We make small motors, and our customers who build light conveyors, driven rollers and little carts keep asking for a flat brushless DC motor that runs on 24 V. It should give 50 W: 0.191 N m at 2,500 rpm, 0.24 N m to start, and steady running from 100 to 3,000 rpm. Belts pull hard on these shafts, so allow for 120 N sideways at 10 mm from the tip, or 140 N at 20 mm, and 20 N along the shaft either way. I want 20,000 hours at full side load. It works in 0 to 50 °C and gets hosed down, so IP65, leaving out the mounting face and the plug.

The machines are already drilled: an 80 mm square face, four M6 bolts on a 94 mm circle and a 73 h7 pilot 2 mm high. The shaft is 10 h7, stands out 32 mm, and has a flat 25 mm long that leaves 9.5 mm across. Behind the face there is 50 mm, and nothing may stick out past the square except the cable's fitting, which gets 15 mm on one side. Keep it under 0.9 kg with its cable. Our speed controller is a separate box. It drives three phases, gives 5 V, and wants three on/off rotor position signals, all through a single-row eight-way plug of 3 mm pitch. The cable is fixed to the motor and at least 400 mm long.

Plan on 30,000 a year at a factory cost of about €25. The lathes are our bottleneck, so no part goes into one more than twice, and we have nobody to wind coils by hand.

# The design

**What the brief comes down to**

Distances are measured rearwards from the mounting face. The belt load decides the bearings and shaft, the 50 mm of depth decides the layout, and the cost decides the magnet and the winding.

With bearing centres at 7 and 35.5 mm, 120 N acting 22 mm ahead of the face puts 120 × 57.5 / 28.5 = 242 N on the front bearing and 122 N on the rear one. The 140 N case gives 233 N at the front, so the first case governs.

**Decisions**

1. **Twelve teeth, one coil on each.** A distributed winding would run more smoothly, but its three phases cross at the core's ends. Two more layers of 2.6 mm at each end add 10.4 mm and take the motor past 50 mm. Single-tooth coils stand only 3.4 mm beyond the core, and a needle machine winds them in place.

2. **Ten poles.** With twelve teeth they give 60 small cogging steps a turn; eight poles would give 24 larger ones. Three Hall latches then give 30 edges a turn, or 50 a second at 100 rpm.

3. **A bonded magnet ring.** Sintered segments are stronger, but ten of them must be placed and glued in each motor. One bought ring, 38 × 33 × 18 mm, suits the €25 better. It is glued to a solid sintered hub. The air gap is 0.4 mm.

4. **Winding for 24 V.** Each phase has four coils of 30 turns in series. With about 0.52 T in the gap, 4 × 120 turns × 0.52 T × 14 mm × 19 mm × 0.93 gives 0.062 N m/A.
   - Rated torque takes 0.191 / 0.062 = 3.1 A, and starting takes 3.9 A.
   - At 3,000 rpm the back voltage is 0.062 × 314 = 19.5 V. The winding has 0.67 ohm between lines cold and about 0.88 ohm at 100 °C, so 3.9 A needs about 23 V at the motor.
   - Copper loss at rated torque is 3.1² × 0.67 = 6.4 W with a cold winding.

5. **The rear bearing sits inside the sensor board.** A board behind the bearing would be at least 7.5 mm from the magnet. I make it a ring with a 29 mm bore, 2.5 mm behind the magnet, and let the cover's bearing hub pass through. The magnet overhangs the core by 4 mm so that the sensors can read its end.

6. **A 6000 bearing in front and a 608 behind.** A thin 10 × 19 × 5 mm bearing, rated about 1.7 kN, would last (1,700 / 242)³ × 10⁶ / 150,000 = 2,300 hours at 2,500 rpm. The 6000, rated about 4.6 kN, sees some 265 N with the washer's push and should reach (4,600 / 265)³ × 10⁶ / 180,000 = 29,000 hours at 3,000 rpm, still to be tested. The C45 shaft sees 3,150 N mm in the 9.6 mm grinding groove under the front bearing's rear end, which is 36 MPa.

7. **Push goes to the cover, pull to a spring.** The rear bearing stands on a shoulder in the cover. A wave washer ahead of the front bearing holds the rotor back against it. Its room is 0.65 mm nominal, but about 0.95 mm once bearing widths and end play are counted. There it gives (1.65 − 0.95) × 50 / 0.75 = 47 N. The rated pull, the overhanging magnet and the rotor's weight need about 32 N.

8. **Die-cast aluminium housing.** An extruded body would need its corners milled away behind the flange to reach the bolts. Casting gives those hollows free. Zinc casts well too, but is 2.4 times as dense: the three castings would grow from about 0.27 to 0.65 kg and break the mass limit.

9. **A separate end bell.** It carries the pilot and the front bearing, and is pressed into the case. The washer is snapped into it on the bench, instead of down through the wound stator. The price is one more fit between rotor and core.

10. **The core is shrunk in and keyed.** The core is 68.11 mm across and the case's bore 68 mm. At 90 °C the aluminium outgrows the steel by 68 × 70 × 10⁻⁵ = 0.05 mm, so at the loose end of the tolerances the hot case barely grips. A key in a cast keyway backs it up.

11. **Cable out of the side, under a hood.** An 8.5 mm cable normally takes an M16 gland, but only 9.5 mm lies between the core and the case's rear edge. The cable's cores therefore enter through a notch in that edge. A bush moulded on the jacket sits in a screwed-down hood and presses a foam seal round the notch. A fibre gasket seals the rear cover.

12. **Cable.** The phases use AWG 20: over 500 mm, out and back, they lose about 0.1 V at 3.1 A. The sensor cores are AWG 26. The contacts are rated 5 A.

**How each piece is made**

- Case, end bell, rear cover: A380, die-cast, painted, then turned. The case and bell take two chuckings, the cover one. All need draft and 0.4 mm of stock on the seats.
- Laminations: 28 sheets of 0.5 mm M400-50A, stamped and interlocked in a progressive die.
- Insulators: PA6 V0, moulded. The front one needs two slides for its wire grooves.
- Shaft: C45, turned in two chuckings, milled, and ground between centres.
- Hub: pressed and sintered steel, bore sized, magnet seat ground.
- Hood: PBT-GF30 V0, moulded. Bush: TPU, moulded onto the jacket.
- Gasket and foam seal: cut with steel-rule dies.
- Sensor board: FR4, with all parts on the rear side.
- Bought: magnet, bearings, washer, winding wire, pins, connectors, cable, screws, sleeve and ties.

**Order of assembly**

1. Push the insulators onto the core, press in six pins, wind, solder and varnish.
2. Warm the case and slide the stator in from the rear.
3. Snap the washer into the end bell and press the bell into the case.
4. Build the rotor with both bearings, balance and magnetise it, and feed it in from the rear with its shaft in a guide bush.
5. Set the board on its pegs and solder the pins. It must follow the rotor, as the magnet cannot pass its bore.
6. Plug in the harness and lay the cores in the notch.
7. Fit gasket and cover with four M3 screws, then seal, bush and hood with two more.
8. Shrink on the cable's sleeve, snap the contacts into the plug, test, and tie the cable.

The cover and harness come off with screws. Reaching the rotor means unsoldering the board, so a motor with a worn bearing is replaced whole.

**Check against the brief**

- 50 W and 0.24 N m starting: 50 W met by calculation, at 3.1 A and 19 V. Starting takes 3.9 A on average; the rotor's worst position and a warm magnet need more, still to be worked out against the contacts' 5 A. Heating at 50 °C ambient is to be tested.
- 3,000 rpm: not shown yet. At rated torque a hot winding needs 19.5 + 3.1 × 0.88 = 22.2 V, which leaves 1.8 V for cable, controller and commutation. If that proves too little, the coils need fewer turns. Steady running at 100 rpm is to be tested with the controller.
- Side loads: met by calculation, 36 MPa in the shaft, or 110 with a notch factor of 3, where C45 bears some 250 in rotating bending.
- 20 N along the shaft: push met, 87 N with the washer's on a 608 that bears some 340 N. For a pull, the weakest washer of a lot gives about 32 N, just what is needed, so there is no margin, and the seats' depth tolerances take off more. It needs a stronger washer or a shim, then has to be tested.
- 20,000 hours: to be tested, with some 30,000 expected. The grease's life is still to be worked out.
- Depth: met, 42 mm, or 42.6 mm over the cover's screw heads.
- Cable fitting: met, 11.3 mm past the square, and nothing else passes it.
- Mass: met, about 0.8 kg with cable.
- Face, pilot, shaft and plug: met as given.
- Controller: three phases and 5 V met. The three Hall latches aren't in the model yet and must be added to the board.
- Cable: met, about 500 mm.
- IP65: to be tested. The foam has to bridge the joint of case and cover, the gasket has no metal stop, and the shaft has no lip seal. A leak would call for moulded seals.
- Two chuckings and no hand winding: met.
- €25: not costed; quotes for 30,000 a year must come before release. The single magnet ring, machine winding, cast keyway and plain solid hub serve it.

Another weak spot is the air gap: the seats together may put the rotor about 0.16 mm off the core's axis, out of 0.4 mm. The magnet's sideways pull there has yet to be calculated.

design.py (build123d, millimetres) builds the pieces and their assembly, and ends with product, the parts list, where each made piece names the folder of its shop programs. Its other words: bodies: what moves as one, the first standing still; joins: how the copies of a body hold; joints: a tree, each at 0 in the pose drawn; flexible: thin and springy; cables: drawn only; order: each copy with the way it comes from, and how far; show: about six seconds of the product at work; stands: false if it is held, hung or bolted down; mounted: what a wall, door or bench holds; in_place: wound, tied or threaded where it sits; carries: the load of its use; yearly: how many are made in a year; spec: the ratings, loads, sizes and flows of such a product; drives: what moves each axis; tools: tool points with their payload; tolerances: datums, sizes and fits that matter, by piece. Part 1 of 2:

FILE: design.py
"""Brushless DC motor: 80 mm flange, 24 V, 50 W, 0.191 N m at 2500 rpm; 12 teeth, 10 poles, three Hall sensors.

The motor's pieces are drawn about its axis: z runs from the mounting face to the rear, +x points to the cable hood.
"""
from math import cos, radians, sin, sqrt, tan

from build123d import *


# Case. Mounting face: 80 mm frame, four 6.5 holes on PCD 94, pilot 73 h7
FRAME = 80
FLANGE_T = 8
FLANGE_R = 6
BOLT_PCD = 94
BOLT_D = 6.5
CASE_L = 37
CASE_DRAFT = 0.8
RELIEF_R = 7  # hollow behind each bolt hole
RELIEF_FLANK = 15
LOBE_R = 3.2
EAR_RECESS = (37.2, 31.5, 5.4)  # from x, to y, floor
GROOVE_D = 77
GROOVE_DEPTH = 1
BELL_SEAT_D = 66
COVER_SEAT_D = 71
COVER_SEAT_Z = 32.5
STATOR_LEAD_IN = 1.5
NOTCH_W = 6.5  # way for the cable's cores, narrower than its jacket
NOTCH_Z = 30
KEY_PLAY = 0.4  # of the core's key in its cast keyway
CASE_WALL = 4
CASE_FLOOR_Z = 5
LANDS = 8  # they carry the stator and centre the cover
LAND_WIDTHS = (20, 5)  # on the sides and at the corners
HOOD_LAND_W = 25  # takes the hood's screws
SCREW_BOSS_D = 6
STOCK = 0.4  # machining stock on the castings
CORE_DRAFT = 2
LEAD_IN = 0.5
EDGE_R = 0.5

# Screws: ISO 7045 M3 x 10
SCREW_D = 3
SCREW_PITCH = 0.5
SCREW_L = 10
SCREW_HEAD_D = 5.6
SCREW_HEAD_H = 2.4
SCREW_CLEAR_D = 3.4
COVER_SCREW_PCD = 80
COVER_SCREW_ANGLE = 30
COVER_TAP_DEPTH = 8.5
COVER_DRILL_DEPTH = 10.5

# End bell
PILOT_D = 73
PILOT_H = 2
OPENING_D = 18
HUB_LAND_D = 40.5
RIM_LAND_D = 68.5
LAND_H = 0.3
FACE_HOLES = 3
FACE_HOLE_D = 3
FACE_HOLE_PCD = 29
FACE_HOLE_DEPTH = 2.5
BELL_WALL = 2.7
BELL_SPIGOT_END = 6.5
BELL_HUB_D = 33
RIBS = 6
RIB_T = 2
BELL_RIB_H = 4

# Rear cover and its gasket
MOTOR_L = 42
GASKET_T = 0.8
GASKET_GAP = 0.9 * GASKET_T  # the four screws press the fibre gasket with 3.3 MPa
COVER_Z = CASE_L + GASKET_GAP
COVER_DRAFT = 2.3
COVER_WALL = 2.5
COVER_FLOOR_Z = MOTOR_L - COVER_WALL
COVER_SPIGOT_L = 3.5
COVER_SPIGOT_T = 1.5
SPIGOT_GAP_W = 9
SPIGOT_LEAD_IN = 0.4
COVER_HUB_D = 26.4
COVER_RIBS = 8
COVER_RIB_H = 2
SCREW_RECESS_R = 3.3
SCREW_RECESS_DEPTH = 1.8
COVER_SCREW_Z = MOTOR_L - SCREW_RECESS_DEPTH

# Bearings: bore, outside, width, outside of the inner ring
FRONT_BEARING = (10, 26, 8, 15.1)  # 6000
REAR_BEARING = (8, 22, 7, 12.5)  # 608
FRONT_BEARING_Z = 3
REAR_BEARING_Z = 32
POCKET_RELIEF_D = 17  # clears the rear bearing's inner ring
# The rear bearing stands on the cover, which takes any push on the shaft. The wave spring lies ahead of the front bearing:
# it holds the rotor back against the magnet's pull and the rated pull, also where the bearings' widths and end play open its room.
WASHER = (20.4, 26, 0.35)  # bore, outside, strip
WASHER_GAP = 0.65
WASHER_SPLIT = 10  # degrees
WASHER_Z = FRONT_BEARING_Z - WASHER_GAP

# Shaft: 10 h7 with a flat
SHAFT_D = 10
SHAFT_OUT = 32
FLAT_L = 25  # on the underside
FLAT_ACROSS = 9.5
CENTRE_D = 3.15
CENTRE_PILOT_D = 1.5
CENTRE_DEPTH = 3
COLLAR_D = 13
COLLAR_T = 1
HUB_BORE = 11
RELIEF_W = 1.3  # run-out for the grinding wheel
RELIEF_DEPTH = 0.2
COLLAR_Z = FRONT_BEARING_Z + FRONT_BEARING[2]
HUB_Z = COLLAR_Z + COLLAR_T
SHAFT_END_Z = REAR_BEARING_Z + REAR_BEARING[2]

# Fits, on the diameter
H7_SHAFT = -0.01
K5_JOURNAL = 0.005
H7_SEAT = 0.01
SLIDING_SEAT = 0.02  # the front bearing still slides when the end bell's press fit has closed its seat
HUB_PRESS = 0.015  # 0.007 to 0.023: 13 N m at the least, 185 MPa round the bore at the most
BELL_PRESS = 0.07
STATOR_PRESS = 0.11  # 0.055 to 0.165, so that the hot case still grips; the key takes the torque as well
SPIGOT_PLAY = 0.04
GLUE_PLAY = 0.1

# Rotor
MAGNET_D = 38
MAGNET_BORE = 33
MAGNET_L = 18
HUB_FLANGE_D = 36
HUB_FLANGE_T = 1.5
HUB_L = 19
MAGNET_Z = HUB_Z + HUB_FLANGE_T

# Stator
TEETH = 12
TOOTH_PITCH = 360 / TEETH
STATOR_D = 68
AIR_GAP = 0.4
STATOR_BORE = MAGNET_D + 2 * AIR_GAP
SHEET_T = 0.5
SHEETS = 28
STACK_L = SHEETS * SHEET_T
STACK_Z = MAGNET_Z
STACK_END_Z = STACK_Z + STACK_L
TOOTH_W = 4
SHOE_BACK = 20.5
YOKE_INSIDE = 30
SLOT_MOUTH = 2.6
SLOT_CORNER_R = 0.3
KEY_W = 3
KEY_H = 1.2
INTERLOCKS = 6
INTERLOCK_D = 1.4
INTERLOCK_H = 0.25
INTERLOCK_R = 32.1
INTERLOCK_PRESS = 0.02
INDEX_D = 1.6  # hole for the rear insulator's peg
INDEX_R = 31.7
INDEX_ANGLE = 165

# Insulators and winding
LINER_T = 0.8
LINER_PLAY = 0.05
LINER_LEAD_IN = (1, 0.15)  # long, deep
BOBBIN_H = 3.6
BOBBIN_WALL = 1
CHEEK_W = 8
INDEX_PEG_L = 2
# 30 turns lie in three layers of 11, 11 and 8. They build 2.6, and leave a lane for a needle 2 wide.
WIRE_D = 0.63
WIRE_OVER_ENAMEL = 0.7
COIL_BUILD = 2.6
COIL_ROWS = 11
NEEDLE_GAP = 2.4
GUIDE_GROOVE_W = 1  # one groove for each phase's crossover, round the front insulator's wall
GUIDE_RIB_T = 0.6
GUIDE_SLIT_W = 1.8
FRONT_PLATE_D = 62.4
REAR_PLATE_D = STATOR_D - 1.2
PIN_D = 1
PIN_L = 8
KNURL_D = 1.08  # straight knurl that bites into the insulator
KNURL_L = 2
KNURL_TEETH = 12
PIN_R = 31.7
WRAP_TURNS = 2.5
POST_W = 2.4
PEG_D = 1.6
PEG_ANGLES = (90, 210, 330)
# Teeth of each phase, in the order of winding. Seen from the bore, the coils of U and V run clockwise, anticlockwise,
# clockwise, anticlockwise, and those of W the other way: the phases lie 120 electrical degrees apart.
WINDING = {"U": (45, 15, -165, -135), "V": (75, 105, 285, 255), "W": (135, 165, 345, 315)}
# Each end of a phase has a pin of its own; the board joins the last three to the star point.
PIN_ANGLES = [teeth[end] % 360 for end in (0, -1) for teeth in WINDING.values()]

# Sensor board
BOARD_D = 66.8
BOARD_BORE = 29
BOARD_T = 1.2
BOARD_Z = 34
BOARD_BACK_Z = BOARD_Z + BOARD_T
PIN_HOLE_D = 1.3
PEG_NOTCH_W = 1.8
CORE_BAY_W = 10  # the cable's cores rise through this bay in the rim
CORE_BAY_X = 27
CORE_BAY_R = 2
HALL_R = MAGNET_D / 2  # the magnet's end gives about 25 mT here, through the board
HALL_ANGLES = {"HU": 60, "HV": 300, "HW": 180}

# Socket on the board and its plug: Pico-Lock 2.0, one row of eight
SOCKET_X = 19.6
SOCKET_PITCH = 2
SOCKET_BODY = (7.6, 20, 2)
SOCKET_BACK = -3.45
SOCKET_MOUTH = 2.15
TONGUE = (4, 16.2, 1.3)
BOARD_PLUG_L = 2.6  # outside the mouth
BARB = 0.35

# Cable hood, drawn about the cable: z stands on the case's side, +x points to the motor's rear
CABLE_D = 8.5
CABLE_Z = 33.3
CABLE_END_L = 12.5  # the straight end of the jacket, which stands on the case
HOOD_W = 31
HOOD_H = 11.3
HOOD_FRONT = -19.8
HOOD_REAR = 8.6
HOOD_SIDE_LEAN = 13
HOOD_FRONT_LEAN = 14
HOOD_REAR_LEAN = 7
NOSE_H = 4
NOSE_END = -9
HOOD_CORNER_R = 3
HOOD_EDGE_R = 2
NOSE_R = 7
HOOD_WALL = 2.2
HOOD_SCREW_Y = 9.5
HOOD_SCREW_SEAT = 5.5
HOOD_SLOT_W = 6
HOOD_PAD_W = 5  # the hood stands on the case round each screw
SEAL_T = 2
SEAL_GAP = 1.35
SEAL_LIP = 0.9
BUSH_TOP_D = 10.8
BUSH_ROOT_D = 11.8
BUSH_FOOT_X = (-8.4, 6.6)
BUSH_FOOT_W = 13.2
BUSH_FOOT_T = 2
BUSH_FOOT_R = 1.5
BUSH_SQUEEZE = 0.2  # in the socket, on the diameter
BUSH_PROUD = 0.5

# Plug: Micro-Fit 3.0 receptacle, one row of eight
PLUG_PITCH = 3
PLUG_BODY = (24.8, 8, 4)
PLUG_L = 14
SILO_W = 2.5
CAVITY_W = 1.9
LATCH_W = 5.3
CONTACT_Y = 2
LANCE_Y = 2.5
LANCE_L = 3
# Cores in the order of both plugs: colour, diameter (AWG 20 and AWG 26), and place (y, z) at each of FAN_X
FAN_X = (35, 30)
CORES = {
    "W": ("grey", 1.5, (2, 36.2), (5.6, 37.2)),
    "V": ("#9b7bb8", 1.5, (2.2, 34.5), (4.4, 35.9)),
    "U": ("#1c78c8", 1.5, (2, 32.2), (2.4, 35.4)),
    "VCC": ("#d9d27a", 1.2, (0.7, 31.6), (0.8, 35)),
    "GND": ("#23915a", 1.2, (-0.7, 31.6), (-0.8, 35)),
    "HW": ("#e39a55", 1.2, (-2, 32.2), (-2.4, 35.4)),
    "HU": ("#c4213c", 1.2, (-2.2, 34.5), (-4.4, 35.9)),
    "HV": ("#7a5540", 1.2, (-2, 36.2), (-5.6, 37.2)),
}

# Sleeve and ties
SLEEVE_L = 16.5  # straight, after its bend
SLEEVE_BEND_R = 29
SLEEVE_BEND = 17
SLEEVE_TAIL_L = 12
SLEEVE_T = 0.5
BUNDLE_D = 5.6
BUNDLE_ANGLES = (210, 155, 265, 110, 310, 70, 350, 30)  # where the cores lie round the bundle
TIE_W = 4.6
TIE_T = 1.3
TIE_TOOTH_PITCH = 1
SMALL_TIE_W = 2.5
SMALL_TIE_T = 1

FROM_BELOW = (Align.CENTER, Align.CENTER, Align.MIN)
FROM_ABOVE = (Align.CENTER, Align.CENTER, Align.MAX)


def slope(angle):
    return tan(radians(angle))


def polar(r, angle):
    return r * cos(radians(angle)), r * sin(radians(angle))


def turned(points):
    """A body of revolution about z from its (radius, z) outline."""
    with BuildPart(mode=Mode.PRIVATE) as body:
        with BuildSketch(Plane.XZ):
            Polygon(*points, align=None)
        revolve(axis=Axis.Z)
    return body.part


def body_outline(z, wall=0):
    """The case's section at z, or with a wall its inside: a square, hollowed at each corner for the mounting bolt."""
    inset = z * slope(CASE_DRAFT) + wall
    half, hollow_r = FRAME / 2 - inset, RELIEF_R + inset
    root = (BOLT_PCD / 2 - hollow_r / cos(radians(2 * RELIEF_FLANK))) / sqrt(2)
    lobe = root - (half - root) * slope(RELIEF_FLANK)
    corner = [Vector(half, lobe), Vector(root, root), Vector(lobe, half)]
    with BuildSketch(mode=Mode.PRIVATE) as outline:
        Polygon(*[p.rotate(Axis.Z, 90 * k) for k in range(4) for p in corner], align=None)
        fillet([v for v in outline.vertices() if abs(abs(v.X) - abs(v.Y)) < 0.1], hollow_r)
        fillet([v for v in outline.vertices() if max(abs(v.X), abs(v.Y)) > half - 0.01], max(LOBE_R - inset, 2))
    return outline.sketch


# The hood's seat on the drafted side of the case
HOOD_SEAT = Plane((FRAME / 2 - CABLE_Z * slope(CASE_DRAFT), 0, CABLE_Z), x_dir=(-slope(CASE_DRAFT), 0, 1), z_dir=(1, 0, slope(CASE_DRAFT)))
HOOD_SCREWS = [(0, side * HOOD_SCREW_Y) for side in (-1, 1)]
HOOD_TAP_DEPTH = 7.5  # through the wall
COVER_SCREWS = [polar(COVER_SCREW_PCD / 2, COVER_SCREW_ANGLE + 90 * k) for k in range(4)]
BOLTS = [polar(BOLT_PCD / 2, 45 + 90 * k) for k in range(4)]


def case_room():
    """The cored room behind the flange, between the stator's lands and the screws' bosses"""
    back = CASE_L + STOCK
    depth = back - CASE_FLOOR_Z
    grow = depth * slope(CORE_DRAFT)
    with BuildPart(mode=Mode.PRIVATE) as room:
        with BuildSketch(Plane.XY.offset(back)):
            add(body_outline(back, CASE_WALL))
        extrude(amount=-depth)
        draft(room.faces().filter_by(Axis.Z, reverse=True), Plane.XY.offset(back), -CORE_DRAFT)
        for k in range(LANDS):
            angle = 360 / LANDS * k
            with BuildSketch(Plane.XY.offset(CASE_FLOOR_Z)):
                with Locations(polar(STATOR_D / 2, angle)):
                    Rectangle(14, (LAND_WIDTHS[k % 2] if k else HOOD_LAND_W) + 2 * grow, rotation=angle)
            extrude(amount=depth, taper=CORE_DRAFT, mode=Mode.SUBTRACT)
        with BuildSketch(Plane.XY.offset(CASE_FLOOR_Z)):
            with Locations(COVER_SCREWS):
                Circle(SCREW_BOSS_D / 2 + depth * slope(CASE_DRAFT))
        extrude(amount=depth, taper=CASE_DRAFT, mode=Mode.SUBTRACT)
        fillet(room.faces().sort_by(Axis.Z)[0].edges(), 0.8)
        Cylinder(BELL_SEAT_D / 2 - 1.5, back, align=FROM_BELOW, mode=Mode.SUBTRACT)
    return room.part


def case_casting():
    face, back, lean = -STOCK, CASE_L + STOCK, slope(CORE_DRAFT)
    grow = STOCK * slope(CASE_DRAFT)
    with BuildPart(mode=Mode.PRIVATE) as casting:
        with BuildSketch(Plane.XY.offset(face)):
            RectangleRounded(FRAME + 2 * grow, FRAME + 2 * grow, FLANGE_R)
        extrude(amount=FLANGE_T + STOCK, taper=CASE_DRAFT)
        fillet(casting.edges().group_by(Axis.Z)[-1], EDGE_R)
        # Recess in the back of the upper ear on the hood's side
        with BuildSketch(Plane.XY.offset(FLANGE_T)):
            with Locations((EAR_RECESS[0], -EAR_RECESS[1])):
                Rectangle(FLANGE_T, FLANGE_T + 1, align=Align.MIN)
        extrude(amount=EAR_RECESS[2] - FLANGE_T, taper=6, mode=Mode.SUBTRACT)
        with BuildSketch(Plane.XY.offset(face)):
            add(body_outline(face))
        extrude(amount=back - face, taper=CASE_DRAFT)
        # Cored bore, in three steps, and the pilot's groove
        bell, stator, cover, groove = (d / 2 - STOCK for d in (BELL_SEAT_D, STATOR_D, COVER_SEAT_D, GROOVE_D))
        floor, ledge, seat = GROOVE_DEPTH - STOCK, STACK_Z + STOCK, COVER_SEAT_Z + STOCK
        add(turned([(0, face), (groove, face), (groove - STOCK, floor), (bell - (ledge - floor) * lean, floor), (bell, ledge),
                    (stator - (seat - STATOR_LEAD_IN - ledge) * lean, ledge), (stator, seat - STATOR_LEAD_IN),
                    (cover - (back - seat) * lean, seat), (cover, back), (0, back)]), mode=Mode.SUBTRACT)
        add(case_room(), mode=Mode.SUBTRACT)
        with BuildSketch(Plane.XY.offset(FLANGE_T)):
            with Locations(BOLTS):
                Circle(BOLT_D / 2 - STOCK / 2)
        extrude(amount=face - FLANGE_T, taper=3.5, mode=Mode.SUBTRACT)
        # Notch for the cable's cores
        with BuildSketch(Plane.YZ.offset(STATOR_D / 2 - 3)) as notch:
            flare = (back - NOTCH_Z) * slope(4)
            Polygon((-NOTCH_W / 2, back), (flare - NOTCH_W / 2, NOTCH_Z), (NOTCH_W / 2 - flare, NOTCH_Z), (NOTCH_W / 2, back), align=None)
            fillet(notch.vertices().group_by(Axis.Y)[0], 2)
        extrude(amount=12, mode=Mode.SUBTRACT)
        # Keyway for the stator's core, down from the notch
        with BuildSketch(Plane.XY.offset(STACK_Z - 1)):
            with Locations((STATOR_D / 2 + KEY_H + KEY_PLAY, 0)):
                RectangleRounded(5, KEY_W + KEY_PLAY, 0.5, align=(Align.MAX, Align.CENTER))
        extrude(amount=CABLE_Z - STACK_Z, taper=-1.5, mode=Mode.SUBTRACT)
    return casting.part


def case_bore():
    """Groove, end bell seat, stator seat with its lead-in, and cover seat, as (radius, z) from front to rear."""
    bell, stator, cover = BELL_SEAT_D / 2, STATOR_D / 2, COVER_SEAT_D / 2
    return [(GROOVE_D / 2, 0), (GROOVE_D / 2, GROOVE_DEPTH), (bell + LEAD_IN, GROOVE_DEPTH), (bell, GROOVE_DEPTH + LEAD_IN), (bell, STACK_Z),
            (stator, STACK_Z), (stator, COVER_SEAT_Z - STATOR_LEAD_IN), (cover, COVER_SEAT_Z), (cover, CASE_L - SPIGOT_LEAD_IN), (cover + SPIGOT_LEAD_IN, CASE_L)]


def make_case():
    with BuildPart() as case:
        add(case_casting())
        split(bisect_by=Plane.XY)
        split(bisect_by=Plane.XY.offset(CASE_L), keep=Keep.BOTTOM)
        add(turned([(0, 0), *case_bore(), (0, CASE_L)]), mode=Mode.SUBTRACT)
        with Locations(Plane.XY.rotated((180, 0, 0))):
            with Locations(BOLTS):
                CounterSinkHole(BOLT_D / 2, BOLT_D / 2 + 0.25, FLANGE_T + 1, 90)
        tap_r = (SCREW_D - SCREW_PITCH) / 2
        with Locations(*[(x, y, CASE_L) for x, y in COVER_SCREWS]):
            add(turned([(0, 0), (SCREW_D / 2, 0), (SCREW_D / 2, -COVER_TAP_DEPTH), (tap_r, -COVER_TAP_DEPTH),
                        (tap_r, tap_r * slope(31) - COVER_DRILL_DEPTH), (0, -COVER_DRILL_DEPTH)]), mode=Mode.SUBTRACT)
        with Locations(HOOD_SEAT):
            with Locations(HOOD_SCREWS):
                Hole(SCREW_D / 2, HOOD_TAP_DEPTH)
    return case.part


BELL_INSIDE_Z = LAND_H - PILOT_H + BELL_WALL
BELL_HUB_END = COLLAR_Z - 0.5
BELL_SEAT_R = (FRONT_BEARING[1] + SLIDING_SEAT) / 2
BELL_SPIGOT_R = (BELL_SEAT_D + BELL_PRESS) / 2
PILOT_R = (PILOT_D + 1.5 * H7_SHAFT) / 2


def end_bell_casting():
    face, inside = -PILOT_H, BELL_INSIDE_Z
    opening, seat, spigot, rim = OPENING_D / 2 - STOCK, BELL_SEAT_R - STOCK, BELL_SPIGOT_R + STOCK, PILOT_R + STOCK
    shoulder, step = WASHER_Z + STOCK, GROOVE_DEPTH + STOCK
    ring = BELL_SEAT_D / 2 - 2.5
    with BuildPart(mode=Mode.PRIVATE) as casting:
        with BuildSketch(Plane.XZ) as section:
            Polygon((opening, face + LEAD_IN + STOCK), (OPENING_D / 2 + LEAD_IN, face), (HUB_LAND_D / 2 - LAND_H, face), (HUB_LAND_D / 2, face + LAND_H),
                    (RIM_LAND_D / 2, face + LAND_H), (RIM_LAND_D / 2 + LAND_H, face), (rim, face), (rim + 0.2, step), (spigot + 0.3, step),
                    (spigot, BELL_SPIGOT_END), (ring, BELL_SPIGOT_END), (ring - 0.5, inside), (BELL_HUB_D / 2 + 0.6, inside), (BELL_HUB_D / 2, BELL_HUB_END),
                    (seat, BELL_HUB_END), (seat - 0.5, shoulder), (opening - 0.4, shoulder), align=None)
            fillet([v for v in section.vertices() if abs(v.Y - inside) < 0.01], 1.5)
            fillet([v for v in section.vertices() if abs(v.Y - shoulder) < 0.01 and v.X > opening or abs(v.Y - step) < 0.01 and v.X < rim], 0.8)
        revolve(axis=Axis.Z)
        # Ribs tie the bearing hub to the rim
        with BuildSketch(Plane.XY.offset(inside - 0.5)):
            with PolarLocations((ring + BELL_HUB_D / 2) / 2, RIBS, 180 / RIBS):
                Rectangle(ring - BELL_HUB_D / 2 + 2, RIB_T + 0.5)
        extrude(amount=BELL_RIB_H, taper=5)
        with BuildSketch(Plane.XY.offset(face)):
            with PolarLocations(FACE_HOLE_PCD / 2, FACE_HOLES):
                Circle(FACE_HOLE_D / 2)
        extrude(amount=FACE_HOLE_DEPTH, taper=6, mode=Mode.SUBTRACT)
    return casting.part


def bell_pilot():
    return [(PILOT_R - LEAD_IN, -PILOT_H), (PILOT_R, LEAD_IN - PILOT_H), (PILOT_R, GROOVE_DEPTH)]


def bell_spigot():
    return [(BELL_SPIGOT_R - 0.3, BELL_SPIGOT_END), (BELL_SPIGOT_R, BELL_SPIGOT_END - 1), (BELL_SPIGOT_R, GROOVE_DEPTH), (PILOT_R, GROOVE_DEPTH)]


def bell_seat():
    """The front bearing slides in this seat, and the wave spring lies on its floor."""
    return [(BELL_SEAT_R + LEAD_IN, BELL_HUB_END), (BELL_SEAT_R, BELL_HUB_END - LEAD_IN), (BELL_SEAT_R, WASHER_Z), (OPENING_D / 2, WASHER_Z), (OPENING_D / 2, -PILOT_H)]


def make_end_bell():
    with BuildPart() as bell:
        add(end_bell_casting())
        add(turned([*bell_pilot(), *bell_spigot()[-2::-1], (FRAME / 2, BELL_SPIGOT_END), (FRAME / 2, -PILOT_H)]), mode=Mode.SUBTRACT)
        add(turned([(0, BELL_HUB_END), *bell_seat(), (0, -PILOT_H)]), mode=Mode.SUBTRACT)
    return bell.part


COVER_SPIGOT_R = (COVER_SEAT_D - SPIGOT_PLAY) / 2
COVER_SPIGOT_Z = CASE_L - COVER_SPIGOT_L
COVER_POCKET_R = (REAR_BEARING[1] + H7_SEAT) / 2


def rear_cover_casting():
    joint, floor, shoulder, relief = COVER_Z - STOCK, COVER_FLOOR_Z, SHAFT_END_Z - STOCK, POCKET_RELIEF_D / 2
    spigot, ring, pocket = COVER_SPIGOT_R + STOCK, COVER_SEAT_D / 2 - COVER_SPIGOT_T, COVER_POCKET_R - STOCK
    with BuildPart(mode=Mode.PRIVATE) as casting:
        with BuildSketch(Plane.XY.offset(joint)):
            add(body_outline(CASE_L - 1))
        extrude(amount=MOTOR_L - joint)
        draft(casting.faces().filter_by(Axis.Z, reverse=True), Plane.XY.offset(joint), COVER_DRAFT)
        fillet(casting.edges().group_by(Axis.Z)[-1], EDGE_R)
        # One lobe at each corner is cut down for its screw's head
        with BuildSketch(Plane.XY.offset(MOTOR_L)):
            with BuildSketch(mode=Mode.PRIVATE) as recess:
                half = (90 - RELIEF_FLANK) / 2
                root, side, flank = Vector(polar(-SCREW_RECESS_R / sin(radians(half)), half)), Vector(14, 0), Vector(polar(14, 2 * half))
                Polygon(root, root + side, root + side + flank, root + flank, align=None)
                fillet(recess.vertices().sort_by(Axis.X)[0], SCREW_RECESS_R)
            with PolarLocations(COVER_SCREW_PCD / 2, 4, COVER_SCREW_ANGLE):
                add(recess.sketch, rotation=-COVER_SCREW_ANGLE)
        extrude(amount=-SCREW_RECESS_DEPTH, taper=6, mode=Mode.SUBTRACT)
        with BuildSketch(Plane.XY.offset(joint)):
            with Locations(COVER_SCREWS):
                Circle(SCREW_CLEAR_D / 2 + (COVER_SCREW_Z - joint) * slope(6))
        extrude(amount=COVER_SCREW_Z - joint, taper=6, mode=Mode.SUBTRACT)
        # Spigot, dished inside and bearing hub
        add(turned([(0, COVER_SPIGOT_Z), (spigot, COVER_SPIGOT_Z), (spigot + 0.2, joint), (0, joint)]))
        add(turned([(0, REAR_BEARING_Z), (COVER_HUB_D / 2, REAR_BEARING_Z), (COVER_HUB_D / 2 + 0.3, joint), (0, joint)]))
        with BuildPart(mode=Mode.SUBTRACT):
            with BuildSketch(Plane.XZ) as dish:
                Polygon((COVER_HUB_D / 2, REAR_BEARING_Z), (ring + 0.3, REAR_BEARING_Z), (ring - 0.4, floor), (COVER_HUB_D / 2 + 0.5, floor), align=None)
                fillet(dish.vertices().group_by(Axis.Y)[-1], 1)
            revolve(axis=Axis.Z)
        add(turned([(0, REAR_BEARING_Z), (pocket, REAR_BEARING_Z), (pocket - 0.5, shoulder), (relief, shoulder), (relief - 1, floor), (0, floor)]), mode=Mode.SUBTRACT)
        with BuildSketch(Plane.XY.offset(floor + 0.5)):
            with PolarLocations((ring + COVER_HUB_D / 2) / 2, COVER_RIBS, 180 / COVER_RIBS):
                Rectangle(ring - COVER_HUB_D / 2 + 1.5, RIB_T + 0.4)
        extrude(amount=-COVER_RIB_H, taper=7)
        # A gap for the cable's cores on each side, so that the cover fits any way round
        with BuildSketch(Plane.XY.offset(COVER_SPIGOT_Z)):
            with PolarLocations(ring - 1, len(COVER_SCREWS)):
                Rectangle(8, SPIGOT_GAP_W + 1)
        extrude(amount=COVER_Z - COVER_SPIGOT_Z, taper=7, mode=Mode.SUBTRACT)
    return casting.part


def cover_spigot():
    return [(COVER_SPIGOT_R - SPIGOT_LEAD_IN, COVER_SPIGOT_Z), (COVER_SPIGOT_R, COVER_SPIGOT_Z + SPIGOT_LEAD_IN), (COVER_SPIGOT_R, COVER_Z), (BOLT_PCD / 2, COVER_Z)]


def cover_pocket():
    """The rear bearing's seat; its shoulder bears on the outer ring only."""
    return [(COVER_POCKET_R + LEAD_IN, REAR_BEARING_Z), (COVER_POCKET_R, REAR_BEARING_Z + LEAD_IN), (COVER_POCKET_R, SHAFT_END_Z), (POCKET_RELIEF_D / 2 - 1, SHAFT_END_Z)]


def make_rear_cover():
    with BuildPart() as cover:
        add(rear_cover_casting())
        add(turned([*cover_spigot(), (BOLT_PCD / 2, COVER_SPIGOT_Z)]), mode=Mode.SUBTRACT)
        add(turned([(0, REAR_BEARING_Z), *cover_pocket(), (0, SHAFT_END_Z)]), mode=Mode.SUBTRACT)
    return cover.part


GASKET_BORE = COVER_SEAT_D + 2 * SPIGOT_LEAD_IN


def make_cover_gasket():
    with BuildPart() as gasket:
        with BuildSketch():
            add(body_outline(CASE_L))
            Circle(GASKET_BORE / 2, mode=Mode.SUBTRACT)
            with Locations(COVER_SCREWS):
                Circle(SCREW_CLEAR_D / 2, mode=Mode.SUBTRACT)
        extrude(amount=GASKET_T)
    return gasket.part


OUTPUT_D = SHAFT_D + H7_SHAFT
FRONT_JOURNAL_D = FRONT_BEARING[0] + K5_JOURNAL
HUB_SEAT_D = HUB_BORE + HUB_PRESS
REAR_JOURNAL_D = REAR_BEARING[0] + K5_JOURNAL
TIP_CHAMFER = 0.3


def make_shaft():
    out, front, seat, rear, collar = (d / 2 for d in (OUTPUT_D, FRONT_JOURNAL_D, HUB_SEAT_D, REAR_JOURNAL_D, COLLAR_D))
    with BuildPart() as shaft:
        add(turned([(0, -SHAFT_OUT), (out - TIP_CHAMFER, -SHAFT_OUT), (out, TIP_CHAMFER - SHAFT_OUT), (out, 0), (front, 0), (front, COLLAR_Z),
                    (collar, COLLAR_Z), (collar, HUB_Z), (seat, HUB_Z), (seat, REAR_BEARING_Z - 1), (seat - TIP_CHAMFER, REAR_BEARING_Z), (rear, REAR_BEARING_Z),
                    (rear, SHAFT_END_Z - LEAD_IN), (rear - LEAD_IN, SHAFT_END_Z), (0, SHAFT_END_Z)]))
        for d, z in ((SHAFT_D, COLLAR_Z - RELIEF_W), (HUB_BORE, HUB_Z), (REAR_BEARING[0], REAR_BEARING_Z)):
            with BuildSketch(Plane.XY.offset(z)):
                Circle(collar + 1)
                Circle(d / 2 - RELIEF_DEPTH, mode=Mode.SUBTRACT)
            extrude(amount=RELIEF_W, mode=Mode.SUBTRACT)
        # A 60 degree centre hole in each end
        pilot = CENTRE_PILOT_D / 2
        cone = (CENTRE_D / 2 - pilot) / slope(30)
        for z, way in ((-SHAFT_OUT, 1), (SHAFT_END_Z, -1)):
            add(turned([(0, z), (CENTRE_D / 2, z), (pilot, z + way * cone), (pilot, z + way * (CENTRE_DEPTH - pilot * slope(31))), (0, z + way * CENTRE_DEPTH)]), mode=Mode.SUBTRACT)
        with Locations((0, FLAT_ACROSS - SHAFT_D / 2, -SHAFT_OUT)):
            Box(SHAFT_D, SHAFT_D, FLAT_L, align=(Align.CENTER, Align.MIN, Align.MIN), mode=Mode.SUBTRACT)
    return shaft.part


HUB_R = (MAGNET_BORE - GLUE_PLAY) / 2
HUB_CHAMFER = 0.3
HUB_LAND = 0.3  # keeps a flat on the punch's rim


def make_rotor_hub():
    bore, edge = HUB_BORE / 2, HUB_CHAMFER
    with BuildPart() as hub:
        add(turned([(bore + edge, 0), (HUB_FLANGE_D / 2, 0), (HUB_FLANGE_D / 2, HUB_FLANGE_T), (HUB_R, HUB_FLANGE_T), (HUB_R, HUB_L - edge),
                    (HUB_R - HUB_LAND, HUB_L - edge), (HUB_R - HUB_LAND - edge, HUB_L), (bore, HUB_L), (bore, edge)]))
    return hub.part


def make_magnet_ring():
    with BuildPart() as magnet:
        with BuildSketch():
            Circle(MAGNET_D / 2)
            Circle(MAGNET_BORE / 2, mode=Mode.SUBTRACT)
        extrude(amount=MAGNET_L)
        chamfer(magnet.edges().filter_by(GeomType.CIRCLE), 0.2)
    return magnet.part


def slot_wall(inset, half_mouth=SLOT_MOUTH / 2):
    """Corners of the slot that lies on +x, from one side of its mouth round to the other."""
    half = TOOTH_PITCH / 2
    shoe, yoke, flank = SHOE_BACK + inset, YOKE_INSIDE - inset, TOOTH_W / 2 + inset
    mouth = ((shoe - half_mouth * sin(radians(half))) / cos(radians(half)), half_mouth)
    side = [mouth, *[tuple(Vector(u, -flank).rotate(Axis.Z, half))[:2] for u in (shoe, yoke)]]
    return [*side, (yoke / cos(radians(half)), 0), *[(x, -y) for x, y in reversed(side)]]


def slot_outline(inset):
    """The slot with its mouth, which opens into the bore."""
    into_bore = STATOR_BORE / 2 - 1
    return [(into_bore, SLOT_MOUTH / 2), *slot_wall(inset), (into_bore, -SLOT_MOUTH / 2)]


LAMINATION_D = STATOR_D + STATOR_PRESS
INTERLOCK_PLACES = [polar(INTERLOCK_R, TOOTH_PITCH / 2 + 360 / INTERLOCKS * k) for k in range(INTERLOCKS)]
COIL_INSIDE = SHOE_BACK + LINER_T
COIL_OUTSIDE = YOKE_INSIDE - LINER_T
WALL_OUTSIDE = COIL_OUTSIDE + BOBBIN_WALL + 0.2
GUIDE_PITCH = GUIDE_GROOVE_W + GUIDE_RIB_T
GUIDE_H = LINER_T + len(WINDING) * GUIDE_PITCH


def make_lamination():
    with BuildPart() as lamination:
        with BuildSketch():
            with BuildSketch(mode=Mode.PRIVATE) as key:
                Rectangle(STATOR_D / 2 + KEY_H, KEY_W, align=(Align.MIN, Align.CENTER))
                fillet(key.vertices().group_by(Axis.X)[-1], SLOT_CORNER_R)
            add(key.sketch)
            Circle(LAMINATION_D / 2)
            Circle(STATOR_BORE / 2, mode=Mode.SUBTRACT)
            with BuildSketch(mode=Mode.PRIVATE) as slot:
                Polygon(*slot_outline(0), align=None)
                fillet(slot.vertices().sort_by(Axis.X)[2:], SLOT_CORNER_R)
            with PolarLocations(0, TEETH):
                add(slot.sketch, mode=Mode.SUBTRACT)
            with Locations(polar(INDEX_R, INDEX_ANGLE)):
                Circle(INDEX_D / 2, mode=Mode.SUBTRACT)
        extrude(amount=SHEET_T)
        # Half-sheared interlocks: the pegs of each sheet are pressed into the pits of the one before
        with Locations(INTERLOCK_PLACES):
            Cylinder((INTERLOCK_D + INTERLOCK_PRESS) / 2, INTERLOCK_H, align=FROM_ABOVE)
        with Locations(*[(x, y, SHEET_T) for x, y in INTERLOCK_PLACES]):
            Hole(INTERLOCK_D / 2, INTERLOCK_H)
    return lamination.part


def slot_liner():
    """It hangs below z = 0 in the slot on +x, and its tip is bevelled to enter it."""
    length, (lead, bevel) = STACK_L / 2 - 0.1, LINER_LEAD_IN
    taper = length * slope(0.5)
    with BuildPart(mode=Mode.PRIVATE) as liner:
        for z, outer, inner in ((0, 0, 0), (lead - length, taper, taper), (-length, taper + bevel, taper)):
            with BuildSketch(Plane.XY.offset(z)) as section:
                mouth = SLOT_MOUTH / 2 + outer
                outside = slot_wall(LINER_PLAY + outer, mouth)
                Polygon(*outside, *reversed(slot_wall(LINER_T - inner, mouth)), align=None)
                fillet([v for v in section.vertices() if any((Vector(v) - Vector(p)).length < 0.01 for p in outside[1:-1])], SLOT_CORNER_R)
        loft(ruled=True)
    return liner.part


def insulator(plate_d, wall):
    """End plate on z = 0, slot liners below it, and above it the cheeks and the wall between which the coils are wound."""
    with BuildPart(mode=Mode.PRIVATE) as bobbin:
        add(wall)
        with BuildSketch(Plane.XY.offset(LINER_T)):
            RegularPolygon(COIL_OUTSIDE + 0.1, TEETH, major_radius=False)
        extrude(amount=GUIDE_H, taper=-1, mode=Mode.SUBTRACT)
        with BuildSketch(Plane.XY.offset(LINER_T)):
            with PolarLocations(COIL_INSIDE - BOBBIN_WALL / 2, TEETH, TOOTH_PITCH / 2):
                Rectangle(BOBBIN_WALL, CHEEK_W)
        extrude(amount=BOBBIN_H - LINER_T, taper=1)
        with BuildSketch():
            Circle(plate_d / 2)
            Circle(STATOR_BORE / 2 + 0.4, mode=Mode.SUBTRACT)
            with PolarLocations(0, TEETH):
                Polygon(*slot_outline(LINER_T), align=None, mode=Mode.SUBTRACT)
        extrude(amount=LINER_T)
        with PolarLocations(0, TEETH):
            add(slot_liner())
    return bobbin.part


def make_front_insulator():
    """A crossover leaves its coil through a slit, and is drawn tight in its phase's groove round the outside of the wall."""
    rim, flare = FRONT_PLATE_D / 2, 0.1
    with BuildPart(mode=Mode.PRIVATE) as wall:
        with BuildSketch(Plane.XY.offset(LINER_T)):
            RegularPolygon(WALL_OUTSIDE, TEETH, major_radius=False)
        extrude(amount=GUIDE_H - LINER_T)
        for k in range(len(WINDING)):
            top = LINER_T + (k + 1) * GUIDE_PITCH
            root = min(top + flare, GUIDE_H)
            add(turned([(COIL_OUTSIDE, top - GUIDE_RIB_T - 2 * flare), (rim, top - GUIDE_RIB_T), (rim, top), (COIL_OUTSIDE, 2 * root - top)]))
        with BuildSketch(Plane.XY.offset(LINER_T)):
            with PolarLocations(WALL_OUTSIDE, TEETH):
                Rectangle(4, GUIDE_SLIT_W)
        extrude(amount=GUIDE_H, taper=-1, mode=Mode.SUBTRACT)
    with BuildPart() as front:
        add(insulator(FRONT_PLATE_D, wall.part))
    return front.part


def make_rear_insulator():
    seat = BOARD_Z - STACK_END_Z
    with BuildPart(mode=Mode.PRIVATE) as wall:
        with BuildSketch(Plane.XY.offset(LINER_T)):
            RegularPolygon(WALL_OUTSIDE, TEETH, major_radius=False)
        extrude(amount=BOBBIN_H - LINER_T, taper=1)
        for angle in (*PIN_ANGLES, *PEG_ANGLES):
            with BuildSketch(Plane.XY.offset(LINER_T)):
                with Locations(polar((COIL_OUTSIDE + PIN_R) / 2, angle)):
                    SlotCenterToCenter(PIN_R - COIL_OUTSIDE, POST_W, rotation=angle)
            extrude(amount=BOBBIN_H - LINER_T, taper=1)
    with BuildPart() as rear:
        add(insulator(REAR_PLATE_D, wall.part))
        with Locations(*[(*polar(PIN_R, angle), BOBBIN_H) for angle in PIN_ANGLES]):
            Hole(PIN_D / 2, BOBBIN_H - LINER_T)
        # The board rests on three shoulders, whose pegs set the sensors' angle
        with Locations(*[polar(PIN_R, angle) for angle in PEG_ANGLES]):
            post, peg, top = POST_W / 2 - 0.1, PEG_D / 2, seat + BOARD_T
            add(turned([(0, BOBBIN_H), (post, BOBBIN_H), (post - 0.03, seat), (peg, seat), (peg - 0.02, top), (peg - 0.3, top + LEAD_IN), (0, top + LEAD_IN)]))
        # One peg in the core's index hole lets it go on one way only
        with Locations(polar(INDEX_R, INDEX_ANGLE)):
            peg = INDEX_D / 2 - 0.1
            add(turned([(0, 0), (peg, 0), (peg - 0.02, LEAD_IN - INDEX_PEG_L), (peg - 0.3, -INDEX_PEG_L), (0, -INDEX_PEG_L)]))
    return rear.part


def make_coil():
    # The turns on the tooth that lies along +x, drawn as their envelope with a ridge for each row
    steps = 2 * COIL_ROWS
    with BuildPart() as coil:
        for k in range(steps + 1):
            u, dip = COIL_INSIDE + (COIL_OUTSIDE - COIL_INSIDE) * k / steps, 0 if k % 2 else WIRE_D / 4
            lane = u * slope(TOOTH_PITCH / 2) - NEEDLE_GAP / 2 / cos(radians(TOOTH_PITCH / 2))
            half = min(lane, TOOTH_W / 2 + LINER_T + COIL_BUILD) - dip
            with BuildSketch(Plane.YZ.offset(u)):
                RectangleRounded(2 * half, STACK_L + 2 * (LINER_T + COIL_BUILD - dip), half - TOOTH_W / 2 - 0.2)
        loft(ruled=True)
        Box(STATOR_D, TOOTH_W + 2 * LINER_T, STACK_L + 2 * LINER_T, mode=Mode.SUBTRACT)
    return coil.part


def make_terminal_pin():
    with BuildPart() as pin:
        Cylinder(PIN_D / 2, PIN_L, align=FROM_BELOW)
        chamfer(pin.edges().filter_by(GeomType.CIRCLE), 0.2)
        with BuildSketch(Plane.XY.offset(LEAD_IN)):
            with PolarLocations(KNURL_D / 2 - 0.1, KNURL_TEETH):
                RegularPolygon(0.1, 4)
        extrude(amount=KNURL_L)
    return pin.part


def make_sensor_board():
    """All parts stand on its rear side (+z); the side toward the winding is bare."""
    with BuildPart() as board:
        with BuildSketch():
            Circle(BOARD_D / 2)
            Circle(BOARD_BORE / 2, mode=Mode.SUBTRACT)
            for angle in PEG_ANGLES:
                with Locations(polar(PIN_R + 2, angle)):
                    SlotCenterToCenter(4, PEG_NOTCH_W, rotation=angle, mode=Mode.SUBTRACT)
            with Locations(*[polar(PIN_R, angle) for angle in PIN_ANGLES]):
                Circle(PIN_HOLE_D / 2, mode=Mode.SUBTRACT)
            with Locations((CORE_BAY_X, 0)):
                RectangleRounded(CORE_BAY_W, CORE_BAY_W, CORE_BAY_R, align=(Align.MIN, Align.CENTER), mode=Mode.SUBTRACT)
        extrude(amount=BOARD_T)
    return board.part


SOCKET_WAYS = [((len(CORES) - 1) / 2 - k) * SOCKET_PITCH for k in range(len(CORES))]
SOCKET_AXIS = SOCKET_BODY[2] / 2
ALONG_X = (Align.MIN, Align.CENTER, Align.CENTER)


def board_plug_tongue(play):
    """The part of the plug that enters the socket, with a barb on each side and a key off its middle."""
    length, width, height = TONGUE
    tip, side = SOCKET_MOUTH - length - play, width / 2 + play
    with BuildPart(mode=Mode.PRIVATE) as tongue:
        with BuildSketch(Plane.XY.offset(SOCKET_AXIS)):
            Polygon((tip, 0), (tip, side), (tip + 1, side), (tip + 2.2, side + BARB), (tip + 2.6 + 2 * play, side + BARB), (tip + 2.6 + 2 * play, side),
                    (SOCKET_MOUTH, side), (SOCKET_MOUTH, 0), align=None)
            mirror(about=Plane.XZ)
        extrude(amount=height / 2 + play, both=True)
        with Locations((tip, 2 * SOCKET_PITCH, SOCKET_AXIS + height / 2)):
            Box(length + play, 0.8 + 2 * play, 0.3 + 2 * play, align=ALONG_X)
    return tongue.part


def make_board_socket():
    # Its mouth faces +x. Contacts and fitting nails are left undrawn
    with BuildPart() as socket:
        with Locations((SOCKET_BACK, 0, SOCKET_AXIS)):
            Box(*SOCKET_BODY, align=ALONG_X)
        with Locations((SOCKET_MOUTH, 0, SOCKET_AXIS)):
            Box(BOARD_PLUG_L, TONGUE[1] + 0.2, SOCKET_BODY[2], align=ALONG_X, mode=Mode.SUBTRACT)
        add(board_plug_tongue(0.03), mode=Mode.SUBTRACT)
    return socket.part


def make_board_plug():
    # Its crimp contacts are left undrawn
    with BuildPart() as plug:
        add(board_plug_tongue(0))
        with Locations((SOCKET_MOUTH, 0, SOCKET_AXIS)):
            Box(BOARD_PLUG_L, TONGUE[1], SOCKET_BODY[2] - 0.1, align=ALONG_X)
        with BuildSketch(Plane.YZ.offset(SOCKET_MOUTH + BOARD_PLUG_L)):
            with Locations(*[(y, SOCKET_AXIS) for y in SOCKET_WAYS]):
                Rectangle(1.55, 1.55)
        extrude(amount=0.5 - BOARD_PLUG_L, mode=Mode.SUBTRACT)
    return plug.part


def ball_track(bore, outside):
    """Radius of the balls' circle, and of a ball."""
    return (bore + outside) / 4, 0.145 * (outside - bore)


def make_inner_ring(bore, outside, width, ring):
    track, ball = ball_track(bore, outside)
    with BuildPart() as inner:
        add(turned([(bore / 2 + 0.3, 0), (ring / 2 - 0.7, 0), (ring / 2 - 0.7, 0.4), (ring / 2, 0.4), (ring / 2, width - 0.4), (ring / 2 - 0.7, width - 0.4),
                    (ring / 2 - 0.7, width), (bore / 2 + 0.3, width), (bore / 2, width - 0.3), (bore / 2, 0.3)]))
        with Locations((0, 0, width / 2)):
            Torus(track, ball + 0.03, mode=Mode.SUBTRACT)
    return inner.part


def make_outer_ring(bore, outside, width, ring):
    # The outer ring carries the two seals, and the balls and cage as one ring
    track, ball = ball_track(bore, outside)
    lip, land, rim = ring / 2 + 0.1, 2 * track - ring / 2, outside / 2
    half = [(land, 1), (lip, 1), (lip, 0.4), (land + 0.6, 0.4), (land + 0.6, 0), (rim - 0.3, 0), (rim, 0.3)]
    with BuildPart() as outer:
        add(turned([*half, *[(r, width - z) for r, z in reversed(half)]]))
        with Locations((0, 0, width / 2)):
            Torus(track, ball)
    return outer.part


def make_wave_washer():
    """Three waves, as fitted; they stand 0.02 into the faces that they press on. The ring is split, and clings to its bore."""
    bore, outside, strip = WASHER
    rise = WASHER_GAP - strip + 0.04
    angles = [WASHER_SPLIT / 2 + (360 - WASHER_SPLIT) * k / 36 for k in range(37)]
    rims = [Edge.make_spline([Vector(*polar(d / 2, a), rise * (1 - cos(radians(3 * a))) / 2 - 0.02) for a in angles]) for d in (bore, outside)]
    with BuildPart() as washer:
        extrude(Face.make_surface_from_curves(*rims), amount=strip, dir=(0, 0, 1))
    return washer.part


def seal_outline(play):
    """It passes inside the two screws."""
    with BuildSketch(mode=Mode.PRIVATE) as outline:
        front, rear = HOOD_FRONT + SEAL_LIP + SEAL_GAP * slope(HOOD_FRONT_LEAN), HOOD_REAR - SEAL_LIP - SEAL_GAP * slope(HOOD_REAR_LEAN)
        with Locations(((front + rear) / 2, 0)):
            Rectangle(rear - front - 2 * play, HOOD_W - 2 * (SEAL_LIP + SEAL_GAP * slope(HOOD_SIDE_LEAN) + play))
        fillet(outline.vertices().group_by(Axis.X)[-1], HOOD_CORNER_R - SEAL_LIP)
        fillet(outline.vertices().group_by(Axis.X)[0], 1)
        with GridLocations(0, 2 * HOOD_SCREW_Y + 8, 1, 2):
            SlotCenterToCenter(8, HOOD_PAD_W + 2 * play, rotation=90, mode=Mode.SUBTRACT)
    return outline.sketch


def hood_body(wall, rear):
    """The hood's outside, or with a wall the room inside it."""
    half, top = HOOD_W / 2 - wall, HOOD_H - wall
    front, knee = HOOD_FRONT + wall, NOSE_H - wall / 2
    with BuildPart(mode=Mode.PRIVATE) as body:
        with BuildSketch(Plane.XZ) as side:
            Polygon((front, 0), (rear, 0), (rear - top * slope(HOOD_REAR_LEAN if not wall else 1), top), (NOSE_END + wall / 3, top),
                    (front + knee * slope(HOOD_FRONT_LEAN), knee), align=None)
            fillet(side.vertices().group_by(Axis.Y)[-1].sort_by(Axis.X)[0], NOSE_R - wall)
        extrude(amount=HOOD_W, both=True)
        with BuildSketch(Plane.YZ):
            lean = (top + 1) * slope(HOOD_SIDE_LEAN)
            Polygon((-half, 0), (half, 0), (half - lean, top + 1), (lean - half, top + 1), align=None)
        extrude(amount=HOOD_W, both=True, mode=Mode.INTERSECT)
    return body.part


def hood_skin():
    with BuildPart(mode=Mode.PRIVATE) as skin:
        add(hood_body(0, HOOD_REAR))
        fillet([e for e in skin.edges() if e.center().X > HOOD_REAR - 2 and 1 < e.center().Z < HOOD_H - 1], HOOD_CORNER_R)
        fillet([e for e in skin.edges() if e.center().Z > NOSE_H + 0.1 and abs(e.center().Y) > 1 and e.center().X < 0], HOOD_EDGE_R)
        # Slots for the screws' heads
        with BuildSketch(Plane.XY.offset(HOOD_H)):
            with GridLocations(0, 2 * HOOD_SCREW_Y + 8, 1, 2):
                SlotCenterToCenter(8, HOOD_SLOT_W + 0.2, rotation=90)
        extrude(amount=HOOD_SCREW_SEAT - HOOD_H, taper=1, mode=Mode.SUBTRACT)
    return skin.part


def bush_foot(play):
    with BuildSketch(mode=Mode.PRIVATE) as foot:
        with Locations((sum(BUSH_FOOT_X) / 2, 0)):
            RectangleRounded(BUSH_FOOT_X[1] - BUSH_FOOT_X[0] + 2 * play, BUSH_FOOT_W + 2 * play, BUSH_FOOT_R + play)
    return foot.sketch

def hood_room():
    """Hollow nose, cored corners, rebate for the seal, screw holes, and the bush's pocket and tapered socket"""
    foot = SEAL_GAP + BUSH_FOOT_T
    with BuildPart(mode=Mode.PRIVATE) as room:
        add(hood_body(HOOD_WALL, -HOOD_SLOT_W / 2 - 1.5))
        Cone(BUSH_ROOT_D / 2 + 1.8, BUSH_ROOT_D / 2 + 2.1, HOOD_H, align=FROM_BELOW, mode=Mode.SUBTRACT)
        with BuildSketch():
            with GridLocations(0, 2 * HOOD_SCREW_Y, 1, 2):
                with Locations((HOOD_SLOT_W / 2 + 2.2, 0)):
                    SlotCenterToCenter(4.6, 2.4, rotation=90)
        extrude(amount=HOOD_H - 1.5 * HOOD_WALL, taper=1)
        with BuildSketch():
            add(seal_outline(0))
        extrude(amount=SEAL_GAP, taper=1)
        with Locations(HOOD_SCREWS):
            Cone(SCREW_CLEAR_D / 2 + 0.1, SCREW_CLEAR_D / 2, HOOD_SCREW_SEAT, align=FROM_BELOW)
        with BuildSketch():
            add(bush_foot(0.2))
        extrude(amount=foot, taper=1)
        socket = (BUSH_ROOT_D - BUSH_SQUEEZE) / 2
        add(turned([(0, foot), (socket + 0.3, foot), (socket, foot + 0.3), ((BUSH_TOP_D - BUSH_SQUEEZE) / 2, HOOD_H), (0, HOOD_H)]))
    return room.part


def make_cable_hood():
    with BuildPart() as hood:
        add(hood_skin())
        add(hood_room(), mode=Mode.SUBTRACT)
    return hood.part


SEAL_BORE = CABLE_D - 0.5
SEAL_PLAY = 0.1


def make_hood_seal():
    with BuildPart() as seal:
        with BuildSketch():
            add(seal_outline(SEAL_PLAY))
            Circle(SEAL_BORE / 2, mode=Mode.SUBTRACT)
        extrude(amount=SEAL_T)
    return seal.part


BUSH_L = HOOD_H + BUSH_PROUD - SEAL_GAP


def make_cable_end():
    """The last length of the cable's jacket. Its cut end stands on the case beside the notch, and takes a push."""
    with BuildPart() as jacket_end:
        Cylinder(CABLE_D / 2, CABLE_END_L, align=FROM_BELOW)
        Hole(BUNDLE_D / 2)
    return jacket_end.part


def make_cable_bush():
    """Moulded onto the jacket, with which it fuses. Its foot takes pull and twist in the hood's pocket, and presses the seal all round the notch."""
    with BuildPart() as bush:
        with BuildSketch():
            add(bush_foot(0))
        extrude(amount=BUSH_FOOT_T)
        with Locations((0, 0, BUSH_FOOT_T)):
            Cone(BUSH_ROOT_D / 2, BUSH_TOP_D / 2, BUSH_L - BUSH_FOOT_T, align=FROM_BELOW)
        fillet(bush.edges().group_by(Axis.Z)[-1], 0.4)
        Hole(CABLE_D / 2)
    return bush.part


def make_screw():
    with BuildPart() as screw:
        with BuildSketch(Plane.XZ) as section:
            Polygon((0, -SCREW_L), (SCREW_D / 2 - 0.35, -SCREW_L), (SCREW_D / 2, 0.35 - SCREW_L), (SCREW_D / 2, 0), (SCREW_HEAD_D / 2, 0),
                    (SCREW_HEAD_D / 2, SCREW_HEAD_H), (0, SCREW_HEAD_H), align=None)
            fillet(section.vertices().group_by(Axis.Y)[-1].sort_by(Axis.X)[-1], 1.3)
        revolve(axis=Axis.Z)
        for plane in (Plane.XZ, Plane.YZ):  # cross recess
            with BuildSketch(plane):
                Polygon((-1.4, SCREW_HEAD_H), (-0.5, 0.7), (0.5, 0.7), (1.4, SCREW_HEAD_H), align=None)
            extrude(amount=0.35, both=True, mode=Mode.SUBTRACT)
    return screw.part


PLUG_WAYS = [(k - (len(CORES) - 1) / 2) * PLUG_PITCH for k in range(len(CORES))]


def make_plug():
    """The cores enter at y = 0; the latch lies on -z."""
    width, length, height = PLUG_BODY
    with BuildPart() as plug:
        Box(width, length, height, align=(Align.CENTER, Align.MIN, Align.CENTER))
        with BuildSketch(Plane.XZ.offset(-length)):
            with GridLocations(PLUG_PITCH, 0, len(CORES), 1):
                Rectangle(SILO_W, SILO_W)
        extrude(amount=length - PLUG_L)
        with BuildSketch(Plane.XZ):
            with GridLocations(PLUG_PITCH, 0, len(CORES), 1):
                Rectangle(CAVITY_W, CAVITY_W)
        extrude(amount=0.5 - PLUG_L, mode=Mode.SUBTRACT)
        with BuildSketch(Plane.XZ):
            with GridLocations(PLUG_PITCH, 0, len(CORES), 1):
                Rectangle(1, 1)
        extrude(amount=-PLUG_L, mode=Mode.SUBTRACT)
        with Locations(*[(x, CONTACT_Y + LANCE_Y, 0) for x in PLUG_WAYS]):  # ledges for the contacts' lances
            Box(1.2, LANCE_L, CAVITY_W + 1, align=(Align.CENTER, Align.MIN, Align.CENTER), mode=Mode.SUBTRACT)
        with BuildSketch(Plane.YZ):
            top = -height / 2
            Polygon((1.5, top - 1.8), (1.5, top - 3), (3.5, top - 3), (4.5, top - 2.4), (PLUG_L - 0.5, top - 2.2), (PLUG_L - 0.5, top - 1.4), (PLUG_L - 2, top - 0.4),
                    (PLUG_L - 2, top - 1.3), (7.4, top - 1.3), (7.4, top), (6.2, top), (6.2, top - 1.3), align=None)
        extrude(amount=LATCH_W / 2, both=True)
    return plug.part


def make_contact():
    # Folded from 0.2 strip: a square socket along y, two lances that catch in the plug, and a crimp barrel drawn solid
    half, barrel = CAVITY_W / 2 - 0.02, LANCE_Y + LANCE_L
    with BuildPart() as contact:
        with BuildSketch(Plane.XZ):
            Circle(half - 0.2)
        extrude(amount=-barrel - 0.3)
        with BuildSketch(Plane.XZ.offset(-barrel)):
            Rectangle(2 * half, 2 * half)
        extrude(amount=barrel + CONTACT_Y + 0.5 - PLUG_L)
        with BuildSketch(Plane.XZ.offset(-barrel - 1)):
            Rectangle(2 * half - 0.5, 2 * half - 0.5)
        extrude(amount=-PLUG_L, mode=Mode.SUBTRACT)
        with BuildSketch(Plane.YZ):
            Polygon((barrel + 0.2, half - 0.2), (barrel + 0.2, half - 0.02), (LANCE_Y, half + 0.4), (LANCE_Y, half + 0.2), align=None)
            mirror(about=Plane.XZ)
        extrude(amount=0.4, both=True)
    return contact.part


def make_sleeve():
    """Shrunk over the jacket's end and down onto the cores."""
    jacket, bundle, neck, end = CABLE_D / 2, BUNDLE_D / 2, SLEEVE_L + 2.5, SLEEVE_L + SLEEVE_TAIL_L
    with BuildPart() as sleeve:
        add(turned([(jacket, 0), (jacket + SLEEVE_T, 0), (jacket + SLEEVE_T, SLEEVE_L + 0.3), (bundle + SLEEVE_T, neck + 0.3), (bundle + SLEEVE_T, end),
                    (bundle, end), (bundle, neck), (jacket, SLEEVE_L)]))
        revolve(sleeve.faces().sort_by(Axis.Z)[0], Axis((SLEEVE_BEND_R, 0, 0), (0, -1, 0)), SLEEVE_BEND)
    return sleeve.part


def tie_head(width, tail):
    """The head of a cable tie with its cut tail, standing out along +x."""
    size = width + 2.2
    with BuildPart(mode=Mode.PRIVATE) as head:
        Box(size - 1, size, size, align=(Align.MIN, Align.CENTER, Align.CENTER))
        fillet(head.edges(), 0.6)
        Box(size - 1 + tail, width / 4, width, align=ALONG_X)
        for k in range(int(tail / TIE_TOOTH_PITCH)):  # the ratchet's teeth
            with BuildSketch():
                root, face = size - 1 + k * TIE_TOOTH_PITCH, width / 8
                Polygon((root + 0.1, -face), (root + TIE_TOOTH_PITCH - 0.1, -face), (root + TIE_TOOTH_PITCH - 0.1, 0.35 - face), align=None)
            extrude(amount=0.35 * width, both=True, mode=Mode.SUBTRACT)
    return head.part


TIED_STRANDS = [(0, 0), (9.8, -0.4), (7.7, 10.3)]  # middles of the three strands in the tie's plane
TIE_HEAD = Location((12.9, 10.6, 0), (0, 0, 25))


def make_cable_tie():
    grip = CABLE_D / 2 + SLEEVE_T + 0.4
    with BuildPart() as tie:
        with BuildSketch():
            Polygon(*TIED_STRANDS, align=None)
            offset(amount=grip + TIE_T)
        extrude(amount=TIE_W / 2, both=True)
        with Locations(TIE_HEAD):
            add(tie_head(TIE_W, 4))
        with BuildSketch():
            Polygon(*TIED_STRANDS, align=None)
            offset(amount=grip)
        extrude(amount=TIE_W, both=True, mode=Mode.SUBTRACT)
    return tie.part


def make_small_tie():
    grip = CABLE_D / 2 + 0.05
    with BuildPart() as tie:
        Cylinder(grip + SMALL_TIE_T, SMALL_TIE_W)
        with Locations((grip + 0.3, 0)):
            add(tie_head(SMALL_TIE_W, 0.5))
        Hole(grip)
    return tie.part


# Places. The motor lies on its side, the shaft toward -y and the hood toward +x.
MOTOR = Location((0, 0, FRAME / 2), (-90, 0, 0))
HOOD = MOTOR * HOOD_SEAT.location
SOCKET = MOTOR * Location((SOCKET_X, 0, BOARD_BACK_Z))
PLUG = Plane((124.5, 44.5, 46.5), x_dir=(-0.2, 0.68, 0.71), z_dir=(-0.46, 0.57, -0.68)).location
SLEEVE = Plane((82, 35.5, 53.8), x_dir=(0.06, 0, 1), z_dir=(1, 0, -0.06)).location
TIE = Plane((79.5, 35.5, 54.1), x_dir=(-0.15, -0.9, -0.41), z_dir=(0.96, -0.04, -0.26)).location
SMALL_TIE = Plane((83, 34.4, 42.5), x_dir=(0.19, -0.55, -0.8), z_dir=(0.96, 0.26, 0.05)).location
# The jacket's two turns, between the hood and the sleeve
COIL_OF_CABLE = [(71.5, 32.8, 41.9), (85, 34.9, 42.6), (98.5, 40, 45), (110, 44.3, 51.7), (118, 47.5, 64.5), (121, 46.7, 83.5), (117.3, 40.3, 101.8),
                 (108, 34, 112.2), (97, 29, 116.6), (85.7, 25.5, 116.2), (75, 23.3, 111.7), (65.5, 22.5, 102.3), (59, 24.3, 85.5), (60.2, 25.4, 70),
                 (67.5, 25.8, 57.7), (78.7, 26.3, 50.3), (92.4, 27, 48.6), (106, 25.8, 52.8), (117.8, 22.6, 63), (125.5, 19.4, 77.4), (127, 18.5, 91.7),
                 (123, 17.8, 104.6), (115, 16.2, 115.3), (104.7, 14.5, 122.5), (93, 13.7, 125.3), (81.2, 14.3, 123.8), (70.5, 16.5, 118.3),
                 (56, 26.2, 101.4), (52, 29.3, 88.4), (53.6, 32.3, 75.6), (59.8, 34.5, 65.2)]


def at(z, angle=0):
    """A place on the motor's axis."""
    return MOTOR * Location((0, 0, z), (0, 0, angle))


def stop(frame, point, way=None):
    """A point of a cable, with its direction, given in a piece's frame."""
    place = (frame * Location(point)).position
    if way is None:
        return ["frame", list(place)]
    return ["frame", list(place), list(((frame * Location(Vector(point) + Vector(way))).position - place).normalized())]


def round_axis(r, angle, z):
    return stop(MOTOR, (*polar(r, angle), z))


def jacket():
    bend = [stop(SLEEVE, (SLEEVE_BEND_R * (1 - cos(a)), 0, -SLEEVE_BEND_R * sin(a)), (-sin(a), 0, cos(a))) for a in (radians(SLEEVE_BEND), 0)]
    through = [stop(HOOD, (0, 0, CABLE_END_L), (0, 0, 1)), *[["frame", list(p)] for p in COIL_OF_CABLE],
               *bend, stop(SLEEVE, (0, 0, SLEEVE_L), (0, 0, 1))]
    return {"d": CABLE_D, "finish": "#262626 rubber", "through": through}
